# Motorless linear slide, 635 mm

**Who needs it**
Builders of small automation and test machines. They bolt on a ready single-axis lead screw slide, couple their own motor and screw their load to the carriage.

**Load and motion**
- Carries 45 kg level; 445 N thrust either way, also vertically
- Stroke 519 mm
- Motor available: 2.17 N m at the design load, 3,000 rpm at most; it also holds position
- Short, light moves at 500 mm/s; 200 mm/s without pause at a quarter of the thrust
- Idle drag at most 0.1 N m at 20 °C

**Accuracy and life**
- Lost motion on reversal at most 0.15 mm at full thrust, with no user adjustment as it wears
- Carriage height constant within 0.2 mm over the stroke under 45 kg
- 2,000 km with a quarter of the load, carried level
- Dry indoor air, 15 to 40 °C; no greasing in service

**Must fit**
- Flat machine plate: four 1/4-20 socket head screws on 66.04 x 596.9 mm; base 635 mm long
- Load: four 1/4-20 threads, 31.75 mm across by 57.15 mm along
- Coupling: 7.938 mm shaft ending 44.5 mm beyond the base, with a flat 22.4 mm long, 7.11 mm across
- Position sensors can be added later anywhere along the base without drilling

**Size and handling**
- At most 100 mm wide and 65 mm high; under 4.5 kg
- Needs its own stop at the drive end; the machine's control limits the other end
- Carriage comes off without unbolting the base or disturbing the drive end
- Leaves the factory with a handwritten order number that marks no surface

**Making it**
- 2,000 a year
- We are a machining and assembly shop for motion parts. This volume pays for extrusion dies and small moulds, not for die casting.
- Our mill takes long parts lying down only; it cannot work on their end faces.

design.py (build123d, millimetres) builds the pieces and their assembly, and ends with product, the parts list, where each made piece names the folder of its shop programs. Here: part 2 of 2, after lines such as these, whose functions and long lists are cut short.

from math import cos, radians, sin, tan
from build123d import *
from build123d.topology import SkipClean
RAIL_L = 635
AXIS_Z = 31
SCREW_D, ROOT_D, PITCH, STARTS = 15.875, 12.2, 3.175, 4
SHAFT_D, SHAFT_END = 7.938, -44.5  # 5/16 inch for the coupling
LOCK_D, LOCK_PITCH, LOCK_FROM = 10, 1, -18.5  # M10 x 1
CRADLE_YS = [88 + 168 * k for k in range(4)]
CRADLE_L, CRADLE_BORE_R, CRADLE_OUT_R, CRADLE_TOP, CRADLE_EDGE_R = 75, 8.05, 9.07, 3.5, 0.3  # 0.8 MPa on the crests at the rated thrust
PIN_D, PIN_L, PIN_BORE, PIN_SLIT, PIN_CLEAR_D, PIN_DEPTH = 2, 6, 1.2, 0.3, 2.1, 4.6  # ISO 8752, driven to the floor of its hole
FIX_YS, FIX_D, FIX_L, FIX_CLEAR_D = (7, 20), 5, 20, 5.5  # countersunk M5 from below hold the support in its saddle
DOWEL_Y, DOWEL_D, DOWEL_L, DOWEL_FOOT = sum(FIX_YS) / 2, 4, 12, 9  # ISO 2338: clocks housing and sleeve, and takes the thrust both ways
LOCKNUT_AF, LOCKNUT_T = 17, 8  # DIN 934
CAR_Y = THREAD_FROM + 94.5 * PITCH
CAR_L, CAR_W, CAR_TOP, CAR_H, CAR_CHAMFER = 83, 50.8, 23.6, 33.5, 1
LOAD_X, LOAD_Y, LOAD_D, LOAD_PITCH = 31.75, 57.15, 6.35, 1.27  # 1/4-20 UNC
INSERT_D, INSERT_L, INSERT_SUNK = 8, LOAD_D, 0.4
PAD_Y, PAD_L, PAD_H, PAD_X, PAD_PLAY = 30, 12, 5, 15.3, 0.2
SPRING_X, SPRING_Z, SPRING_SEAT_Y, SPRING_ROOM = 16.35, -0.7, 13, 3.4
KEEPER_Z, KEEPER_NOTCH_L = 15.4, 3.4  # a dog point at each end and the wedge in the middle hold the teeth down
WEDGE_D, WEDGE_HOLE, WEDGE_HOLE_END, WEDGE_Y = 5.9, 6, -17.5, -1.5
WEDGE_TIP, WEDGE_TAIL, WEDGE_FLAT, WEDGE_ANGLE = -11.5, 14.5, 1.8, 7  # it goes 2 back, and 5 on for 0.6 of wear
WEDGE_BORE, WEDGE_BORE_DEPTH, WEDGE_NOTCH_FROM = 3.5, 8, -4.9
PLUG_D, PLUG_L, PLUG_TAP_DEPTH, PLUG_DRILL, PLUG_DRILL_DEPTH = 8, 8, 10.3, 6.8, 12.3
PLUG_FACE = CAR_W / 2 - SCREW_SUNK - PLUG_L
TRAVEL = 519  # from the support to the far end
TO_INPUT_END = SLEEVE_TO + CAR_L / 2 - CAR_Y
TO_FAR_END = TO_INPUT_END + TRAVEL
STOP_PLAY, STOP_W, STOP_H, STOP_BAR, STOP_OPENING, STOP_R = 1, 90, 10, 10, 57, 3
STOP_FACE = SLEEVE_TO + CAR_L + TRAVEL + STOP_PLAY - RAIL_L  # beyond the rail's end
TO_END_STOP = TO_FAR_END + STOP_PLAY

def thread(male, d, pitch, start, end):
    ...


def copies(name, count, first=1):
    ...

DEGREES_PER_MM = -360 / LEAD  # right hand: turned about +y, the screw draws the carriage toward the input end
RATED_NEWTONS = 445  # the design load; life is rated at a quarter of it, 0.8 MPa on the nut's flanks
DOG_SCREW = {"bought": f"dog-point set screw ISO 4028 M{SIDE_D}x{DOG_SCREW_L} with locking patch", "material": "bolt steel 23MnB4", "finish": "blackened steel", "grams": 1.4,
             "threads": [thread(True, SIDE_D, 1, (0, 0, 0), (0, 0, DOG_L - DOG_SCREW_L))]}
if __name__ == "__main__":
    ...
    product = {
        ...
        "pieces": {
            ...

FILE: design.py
            "Locknut": {"bought": "hexagon nut DIN 934 M10x1 with locking patch", "material": "stainless steel 304", "finish": "stainless steel", "grams": 11,
                        "threads": [thread(False, LOCK_D, LOCK_PITCH, (0, 0, 0), (0, 0, LOCKNUT_T))]},
            "Support screw": {"bought": f"ISO10642 M{FIX_D}x{FIX_L} with locking patch", "finish": "blackened steel"},
            "Support dowel": {"bought": f"ISO2338 {DOWEL_D}x{DOWEL_L}"},
            "Cradle pin": {"bought": f"slotted spring pin ISO 8752 {PIN_D}x{PIN_L}", "material": "stainless spring steel 301", "finish": "stainless steel", "grams": 0.1},
            "Liner screw": DOG_SCREW,
            "Nut keeper": DOG_SCREW,
            "Spring plug": {"bought": f"ISO4026 M{PLUG_D}x{PLUG_L} with locking patch", "finish": "blackened steel"},
            "Thread insert": {"bought": "wire thread insert 1/4-20 UNC x 1 d", "material": "stainless steel 304", "finish": "stainless steel", "grams": 1,
                              "threads": [thread(True, INSERT_D, LOAD_PITCH, (0, 0, 0), (0, 0, -INSERT_L)), thread(False, LOAD_D, LOAD_PITCH, (0, 0, 0), (0, 0, -INSERT_L))]},
        },
        "bodies": {
            "frame": ["Rail-1"],
            "screw": ["Lead screw-1", *copies("Bearing inner ring", 2), "Bearing spacer-1", "Washer-1", "Locknut-1"],
            # the two wedges, the floating liner and Nut portion-2 only creep on in the carriage as they wear
            "carriage": ["Carriage-1", "Fixed liner-1", "Floating liner-1", "Liner wedge-1", "Liner spring-1", *copies("Liner screw", 6), *copies("Skid", 2),
                         *copies("Nut portion", 2), *copies("Nut keeper", 2), "Nut wedge-1", "Nut spring-1", "Spring plug-1",
                         "Cover strip-1", *copies("Thread insert", 4)],
        },
        "joins": [
            *[[name, "Rail-1", "press"] for name in copies("Cradle pin", len(CRADLE_YS))],
            ["Support dowel-1", "Bearing housing-1", "press"],
            *[[name, "Carriage-1", "press"] for name in copies("Skid", 2)],
            *[[name, "Bearing housing-1", "press"] for name in copies("Bearing outer ring", 2)],
            ["Cover strip-1", "Carriage-1", "snap"],  # a detent with 45 degree ramps, which a thumb pushes out to reach the nut
            ["Tag string-1", "Tag-1", "tie"],
            ["Tag string-1", "Rail-1", "tie"],
        ],
        "joints": [
            # the screw has no stop of its own and can be driven backward: its range is the carriage's, and the user's motor holds it
            {"name": "screw", "type": "hinge", "on": "frame", "moves": "screw", "at": [0, 0, AXIS_Z], "axis": [0, 1, 0],
             "range": [TO_END_STOP * DEGREES_PER_MM, TO_INPUT_END * DEGREES_PER_MM]},
            # the carriage is put on and taken off at the far end, while its stop is off
            {"name": "travel", "type": "slide", "on": "frame", "moves": "carriage", "at": [0, CAR_Y, AXIS_Z], "axis": [0, 1, 0],
             "range": [TO_INPUT_END, TO_END_STOP]},
        ],
        "stops": [{"joint": "travel", "at": TO_INPUT_END, "between": ["Carriage-1", "Support sleeve-1"]},
                  {"joint": "travel", "at": TO_END_STOP, "between": ["Carriage-1", "End stop-1"]}],
        # Nut portion-1 draws the carriage toward the input end by its butt; Nut portion-2 pushes it out through the locked wedge, so no thrust passes a spring
        "couples": [{"follows": "travel", "drive": "screw", "ratio": 1 / DEGREES_PER_MM, "starts": STARTS, "between": ["Nut portion-1", "Lead screw-1"]}],
        "springs": [
            {"copy": "Nut spring-1", "from": ["carriage", [PLUG_FACE, CAR_Y + WEDGE_Y, AXIS_Z + KEEPER_Z]],
             "to": ["carriage", [WEDGE_TAIL - WEDGE_BORE_DEPTH, CAR_Y + WEDGE_Y, AXIS_Z + KEEPER_Z]]},
            {"copy": "Liner spring-1", "from": ["carriage", [-SPRING_X, CAR_Y + SPRING_SEAT_Y, AXIS_Z + SPRING_Z]],
             "to": ["carriage", [-SPRING_X, CAR_Y + PAD_Y - PAD_L / 2, AXIS_Z + SPRING_Z]]},
        ],
        "tools": [{"on": "Carriage-1", "at": [0, CAR_Y, AXIS_Z + CAR_TOP], "payload_kg": 45}],
        "carries": [{"on": ["Carriage-1"], "newtons": RATED_NEWTONS}],
        # No supply, motor, sensor or wire is fitted, so there are no drives and no cables.
        "order": [
            {"put": ["Rail-1"]},
            *[{"put": [f"Cradle-{k + 1}"], "from": [0, 1, 0], "travel": RAIL_L - y + CRADLE_L} for k, y in enumerate(CRADLE_YS)],
            {"put": copies("Cradle pin", len(CRADLE_YS)), "from": [0, 0, 1], "travel": 30},
            {"group": "support", "steps": [
                {"put": ["Bearing housing-1"]},
                {"put": ["Bearing outer ring-2", "Bearing inner ring-2"], "from": [0, 1, 0], "travel": 15},
                {"put": ["Bearing spacer-1"], "from": [0, -1, 0], "travel": 40},
                {"put": ["Bearing outer ring-1", "Bearing inner ring-1"], "from": [0, -1, 0], "travel": 15},
                {"put": ["Support sleeve-1"], "from": [0, 1, 0], "travel": 40},
                {"put": ["Support dowel-1"], "from": [0, 0, -1], "travel": 15}]},
            {"put": ["@support"], "from": [0, 0, 1], "travel": 35},
            {"put": copies("Support screw", 2), "from": [0, 0, -1], "travel": 30},
            {"put": ["Lead screw-1"], "from": [0, 1, 0], "travel": RAIL_L - SHAFT_END + 5},
            {"put": ["Washer-1"], "from": [0, -1, 0], "travel": 45},
            {"put": ["Locknut-1"], "from": [0, -1, 0], "travel": 45},
            {"group": "take-up", "steps": [
                {"put": ["Floating liner-1"]},
                {"put": ["Liner wedge-1"], "from": [-1, 0, 0], "travel": 10},
                {"put": ["Liner spring-1"], "from": [-1, 0, 0], "travel": 10}]},
            {"group": "slider", "steps": [
                {"put": ["Carriage-1"]},
                {"put": copies("Thread insert", 4), "from": [0, 0, 1], "travel": 15},
                {"put": copies("Skid", 2), "from": [0, 0, -1], "travel": 10},
                {"put": ["Fixed liner-1"], "from": [0, 1, 0], "travel": CAR_L + 5},
                {"put": copies("Liner screw", 4), "from": [1, 0, 0], "travel": 15},
                {"put": ["@take-up"], "from": [0, 1, 0], "travel": CAR_L + 5},
                {"put": copies("Liner screw", 2, first=5), "from": [-1, 0, 0], "travel": 15}]},
            # the liner wedge is pushed back by its nose at the far end while the carriage goes on
            {"put": ["@slider"], "from": [0, 1, 0], "travel": RAIL_L - CAR_Y + CAR_L},
            {"put": ["Nut portion-1"], "from": [0, 0, 1], "travel": 25},
            {"put": ["Nut portion-2"], "from": [0, 0, 1], "travel": 25},
            {"put": ["Nut keeper-1"], "from": [0, -1, 0], "travel": 15},
            {"put": ["Nut keeper-2"], "from": [0, 1, 0], "travel": 15},
            {"put": ["Nut wedge-1"], "from": [1, 0, 0], "travel": 45},
            {"put": ["Nut spring-1"], "from": [1, 0, 0], "travel": 25},
            {"put": ["Spring plug-1"], "from": [1, 0, 0], "travel": 15},
            {"put": ["Cover strip-1"], "from": [0, 1, 0], "travel": CAR_L + 5},
            {"put": ["End stop-1"], "from": [0, 0, 1], "travel": 30},
            {"put": copies("Stop screw", 2), "from": [0, 0, 1], "travel": 30},
            {"put": ["Tag-1"], "from": [1, 0, 0], "travel": 50},
            {"put": ["Tag string-1"], "in_place": "tied"},
        ],
        "show": [
            {"move": {"screw": (TO_FAR_END - 5) * DEGREES_PER_MM}, "seconds": 1.5},
            {"move": {"screw": (TO_INPUT_END + 5) * DEGREES_PER_MM}, "seconds": 3},
            {"move": {"screw": 0}, "seconds": 1.5},
        ],
        "spec": {
            "size": [RAIL_L + STOP_FACE + STOP_BAR - SHAFT_END, None, AXIS_Z + CAR_TOP],
            "work": [{"drive": "screw", "by": "motor", "out": "travel", "travel": TRAVEL, "newtons": RATED_NEWTONS, "rated": 2170}],  # N mm from the user's motor at the design load
            "loads": [{"on": "Carriage-1", "newtons": RATED_NEWTONS, "way": [0, 0, -1]}, {"joint": "travel", "newtons": RATED_NEWTONS}],
            "mates": [["Thread insert-1", "1/4-20"]],
            "grams": 4100,
        },
    }
